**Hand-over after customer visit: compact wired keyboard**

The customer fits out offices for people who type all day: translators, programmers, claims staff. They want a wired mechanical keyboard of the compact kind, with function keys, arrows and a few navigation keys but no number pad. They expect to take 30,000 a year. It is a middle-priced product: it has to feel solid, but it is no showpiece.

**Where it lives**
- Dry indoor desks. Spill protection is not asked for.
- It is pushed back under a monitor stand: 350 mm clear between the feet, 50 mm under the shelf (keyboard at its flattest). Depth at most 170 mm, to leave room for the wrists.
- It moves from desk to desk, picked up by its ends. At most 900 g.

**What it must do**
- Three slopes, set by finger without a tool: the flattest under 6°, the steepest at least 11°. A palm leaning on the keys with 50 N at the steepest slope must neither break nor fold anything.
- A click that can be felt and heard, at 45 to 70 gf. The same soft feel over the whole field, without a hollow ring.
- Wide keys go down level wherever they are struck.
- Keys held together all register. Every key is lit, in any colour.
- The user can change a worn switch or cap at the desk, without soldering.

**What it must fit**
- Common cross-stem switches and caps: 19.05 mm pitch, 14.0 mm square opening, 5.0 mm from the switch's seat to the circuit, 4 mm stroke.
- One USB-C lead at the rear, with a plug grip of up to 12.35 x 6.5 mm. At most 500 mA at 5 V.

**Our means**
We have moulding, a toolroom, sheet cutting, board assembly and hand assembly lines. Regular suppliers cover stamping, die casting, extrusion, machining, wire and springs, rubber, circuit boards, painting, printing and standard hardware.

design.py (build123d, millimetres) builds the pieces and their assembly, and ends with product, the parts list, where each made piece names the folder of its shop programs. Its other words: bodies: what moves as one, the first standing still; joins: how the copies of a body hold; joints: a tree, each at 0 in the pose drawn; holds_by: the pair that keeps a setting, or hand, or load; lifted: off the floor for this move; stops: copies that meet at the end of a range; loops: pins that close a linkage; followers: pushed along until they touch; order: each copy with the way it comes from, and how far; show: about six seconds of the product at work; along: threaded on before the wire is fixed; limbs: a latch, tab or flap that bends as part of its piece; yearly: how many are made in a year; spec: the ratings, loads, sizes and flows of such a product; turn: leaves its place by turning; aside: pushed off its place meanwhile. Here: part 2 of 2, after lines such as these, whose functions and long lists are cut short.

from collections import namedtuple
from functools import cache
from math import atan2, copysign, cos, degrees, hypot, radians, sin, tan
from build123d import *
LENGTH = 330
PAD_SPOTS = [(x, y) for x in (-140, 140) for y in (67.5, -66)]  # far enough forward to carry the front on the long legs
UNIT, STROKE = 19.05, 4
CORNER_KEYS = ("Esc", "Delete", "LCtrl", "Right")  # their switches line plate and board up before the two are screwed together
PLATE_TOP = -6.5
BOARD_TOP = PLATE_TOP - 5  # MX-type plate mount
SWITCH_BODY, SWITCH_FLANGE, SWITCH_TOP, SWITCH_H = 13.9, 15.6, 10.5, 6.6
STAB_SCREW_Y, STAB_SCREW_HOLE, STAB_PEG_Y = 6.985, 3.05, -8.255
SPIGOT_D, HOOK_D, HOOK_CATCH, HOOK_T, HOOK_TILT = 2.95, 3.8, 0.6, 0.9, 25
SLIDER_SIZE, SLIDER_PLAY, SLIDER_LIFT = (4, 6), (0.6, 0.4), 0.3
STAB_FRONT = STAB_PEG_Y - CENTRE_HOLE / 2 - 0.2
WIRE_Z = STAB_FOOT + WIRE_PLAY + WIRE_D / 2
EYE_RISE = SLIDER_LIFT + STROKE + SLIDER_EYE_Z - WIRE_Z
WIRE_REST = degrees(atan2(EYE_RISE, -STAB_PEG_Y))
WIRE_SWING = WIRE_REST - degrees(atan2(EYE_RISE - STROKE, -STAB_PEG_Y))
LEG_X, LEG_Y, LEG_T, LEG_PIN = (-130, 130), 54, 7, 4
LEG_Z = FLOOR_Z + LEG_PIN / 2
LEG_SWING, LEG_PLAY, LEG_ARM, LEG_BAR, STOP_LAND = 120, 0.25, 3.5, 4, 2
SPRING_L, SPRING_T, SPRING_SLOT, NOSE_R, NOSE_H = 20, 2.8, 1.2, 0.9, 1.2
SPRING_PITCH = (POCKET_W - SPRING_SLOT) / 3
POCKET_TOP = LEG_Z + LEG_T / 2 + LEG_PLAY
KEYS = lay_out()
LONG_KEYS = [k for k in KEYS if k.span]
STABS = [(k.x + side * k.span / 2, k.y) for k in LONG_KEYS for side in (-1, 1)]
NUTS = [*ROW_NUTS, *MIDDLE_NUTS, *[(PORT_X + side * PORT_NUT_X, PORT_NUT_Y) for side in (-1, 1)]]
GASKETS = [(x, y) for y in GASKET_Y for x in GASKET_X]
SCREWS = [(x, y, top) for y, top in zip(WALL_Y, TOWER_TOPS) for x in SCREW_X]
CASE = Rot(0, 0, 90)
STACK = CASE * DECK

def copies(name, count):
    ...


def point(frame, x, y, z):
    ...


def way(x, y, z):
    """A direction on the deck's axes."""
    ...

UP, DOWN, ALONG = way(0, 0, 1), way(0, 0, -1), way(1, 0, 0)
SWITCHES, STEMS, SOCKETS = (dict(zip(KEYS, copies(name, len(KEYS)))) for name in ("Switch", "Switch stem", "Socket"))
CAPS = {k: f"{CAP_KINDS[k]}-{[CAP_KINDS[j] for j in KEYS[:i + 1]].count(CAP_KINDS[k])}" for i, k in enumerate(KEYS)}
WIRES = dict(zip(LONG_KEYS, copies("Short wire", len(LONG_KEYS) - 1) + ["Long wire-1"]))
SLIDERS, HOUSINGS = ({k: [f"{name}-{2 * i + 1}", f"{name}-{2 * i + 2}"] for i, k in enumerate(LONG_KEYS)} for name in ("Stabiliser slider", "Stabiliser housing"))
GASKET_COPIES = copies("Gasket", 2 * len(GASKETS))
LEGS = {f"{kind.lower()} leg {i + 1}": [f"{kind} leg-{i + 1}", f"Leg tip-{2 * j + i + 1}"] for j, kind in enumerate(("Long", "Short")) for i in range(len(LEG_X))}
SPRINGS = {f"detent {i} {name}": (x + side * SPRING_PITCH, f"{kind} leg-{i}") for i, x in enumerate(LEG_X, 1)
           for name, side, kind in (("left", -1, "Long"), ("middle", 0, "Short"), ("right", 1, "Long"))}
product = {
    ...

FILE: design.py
    "joints": [
        *[{"name": k.name + " key", "type": "slide", "on": "case", "moves": f"key {k.name}", "at": point(STACK, k.x, k.y, PLATE_TOP + SWITCH_H), "axis": DOWN,
           "range": [0, STROKE], "holds_by": [STEMS[k], SWITCHES[k]]} for k in KEYS],
        *[{"name": k.name + " wire", "type": "hinge", "on": "case", "moves": f"wire {k.name}", "at": point(STACK, k.x, k.y + STAB_PEG_Y, BOARD_TOP + WIRE_Z),
           "axis": way(-1, 0, 0), "range": [0, WIRE_SWING]} for k in LONG_KEYS],
        # A short leg rides out with its long leg, or opens alone while that is folded; one flat of the base stops both
        *[{"name": f"{kind} leg {i} out", "type": "hinge", "on": on, "moves": f"{kind} leg {i}", "at": point(CASE, x, LEG_Y, LEG_Z), "axis": ALONG,
           "range": [0, LEG_SWING], "lifted": True, "holds_by": [f"detent {i} {spring}", f"{kind.title()} leg-{i}"]}
          for i, x in enumerate(LEG_X, 1) for kind, on, spring in (("long", "case", "left"), ("short", f"long leg {i}", "middle"))],
    ],

    "limbs": [{"name": name, "of": "Base-1", "at": point(CASE, x, LEG_Y - SPRING_L + 1, POCKET_TOP + SPRING_T / 2), "axis": ALONG, "range": [0, 3.4],
               "box": [[x - SPRING_PITCH / 2, LEG_Y - SPRING_L + 1, LEG_Z + LEG_T / 2 - 0.1], [x + SPRING_PITCH / 2, LEG_Y + 2 * NOSE_R, POCKET_TOP + SPRING_T + 0.1]]}
              for name, (x, _) in SPRINGS.items()],
    "followers": [{"joint": name, "between": [name, leg], "toward": -1} for name, (_, leg) in SPRINGS.items()],
    "stops": [
        *[{"joint": k.name + " key", "at": at, "between": [STEMS[k], SWITCHES[k]]} for k in KEYS for at in (0, STROKE)],
        *[{"joint": body + " out", "at": LEG_SWING, "between": [leg, "Base-1"]} for body, (leg, _) in LEGS.items()],
        *[{"joint": f"long leg {i} out", "at": 0, "between": [f"Long leg-{i}", "Base-1"]} for i in (1, 2)],
        *[{"joint": f"short leg {i} out", "at": 0, "between": [f"Short leg-{i}", f"Long leg-{i}"]} for i in (1, 2)],
    ],
    "loops": [{"type": "slot", "between": [f"wire {k.name}", f"key {k.name}"], "at": point(STACK, k.x - k.span / 2, k.y, BOARD_TOP + WIRE_Z + EYE_RISE),
               "axis": ALONG, "along": way(0, cos(radians(WIRE_REST)), sin(radians(WIRE_REST)))} for k in LONG_KEYS],
    "order": [
        *[{"group": body, "steps": [{"put": [leg]}, {"put": [tip], "from": [0, 0, 1], "travel": 6}]} for body, (leg, tip) in LEGS.items()],
        *[{"group": f"stabiliser {k.name}", "steps": [
            {"put": HOUSINGS[k]},
            {"put": SLIDERS[k], "from": DOWN, "travel": 18},
            {"put": [WIRES[k]], "from": way(0, -1, 0), "travel": 14, "aside": dict.fromkeys(SLIDERS[k], way(0, 0, SLIDER_LIFT))}]} for k in LONG_KEYS],
        {"group": "stack", "steps": [
            {"put": ["Board-1"]},
            {"put": list(SOCKETS.values()), "from": DOWN, "travel": 5},
            {"put": copies("Solder nut", len(NUTS)), "from": UP, "travel": 5},
            *[{"put": [f"@stabiliser {k.name}"], "turn": {"at": point(STACK, k.x, k.y + STAB_FRONT, BOARD_TOP), "axis": ALONG, "angle": HOOK_TILT},
               "from": UP, "travel": 10} for k in LONG_KEYS],
            {"put": copies("Stabiliser screw", len(STABS)), "from": DOWN, "travel": 10},
            {"put": ["Plate foam-1"], "from": UP, "travel": 20},
            {"put": ["Plate-1"], "from": UP, "travel": 20},
            {"put": [part[k] for part in (SWITCHES, STEMS) for k in KEYS if k.name in CORNER_KEYS], "from": UP, "travel": 20},
            {"put": copies("Plate screw", len(NUTS)), "from": UP, "travel": 20},
            {"put": [part[k] for part in (SWITCHES, STEMS) for k in KEYS if k.name not in CORNER_KEYS], "from": UP, "travel": 20},
            {"put": GASKET_COPIES[:len(GASKETS)], "from": UP, "travel": 12},
            {"put": GASKET_COPIES[len(GASKETS):], "from": DOWN, "travel": 12}]},
        {"put": ["Base-1"]},
        {"put": copies("Pad", len(PAD_SPOTS)), "from": [0, 0, -1], "travel": 5},
        *[{"put": [f"@long leg {i}"], "from": [0, 0, -1], "travel": 12} for i in (1, 2)],
        *[{"put": [f"@short leg {i}"], "turn": {"at": point(CASE, x, LEG_Y, LEG_Z), "axis": ALONG, "angle": LEG_SWING},
           "from": point(CASE, 0, -cos(radians(LEG_SWING)), -sin(radians(LEG_SWING))), "travel": 14} for i, x in enumerate(LEG_X, 1)],
        {"put": ["Case foam-1"], "from": [0, 0, 1], "travel": 30},
        {"put": ["@stack"], "from": [0, 0, 1], "travel": 30},
        {"put": ["Bezel-1"], "from": [0, 0, 1], "travel": 40},
        {"put": copies("Case screw", len(SCREWS)), "from": [0, 0, -1], "travel": 25},
        {"put": list(CAPS.values()), "from": UP, "travel": 15},
    ],
    "show": [
        {"light": True, "seconds": 0.5},
        *[{"move": {name + " key": depth for name in chord.split()}, "seconds": 0.35}
          for chord in ("Esc", "LShift H", "E", "Y", "Space", "Tab", "LCtrl A", "Enter") for depth in (STROKE, 0)],
    ],
    "spec": {"size": [154, LENGTH, 41], "grams": 800, "volts": 5, "watts": 2.5},  # the port's rating; with all lamps white it draws about 2 W
}
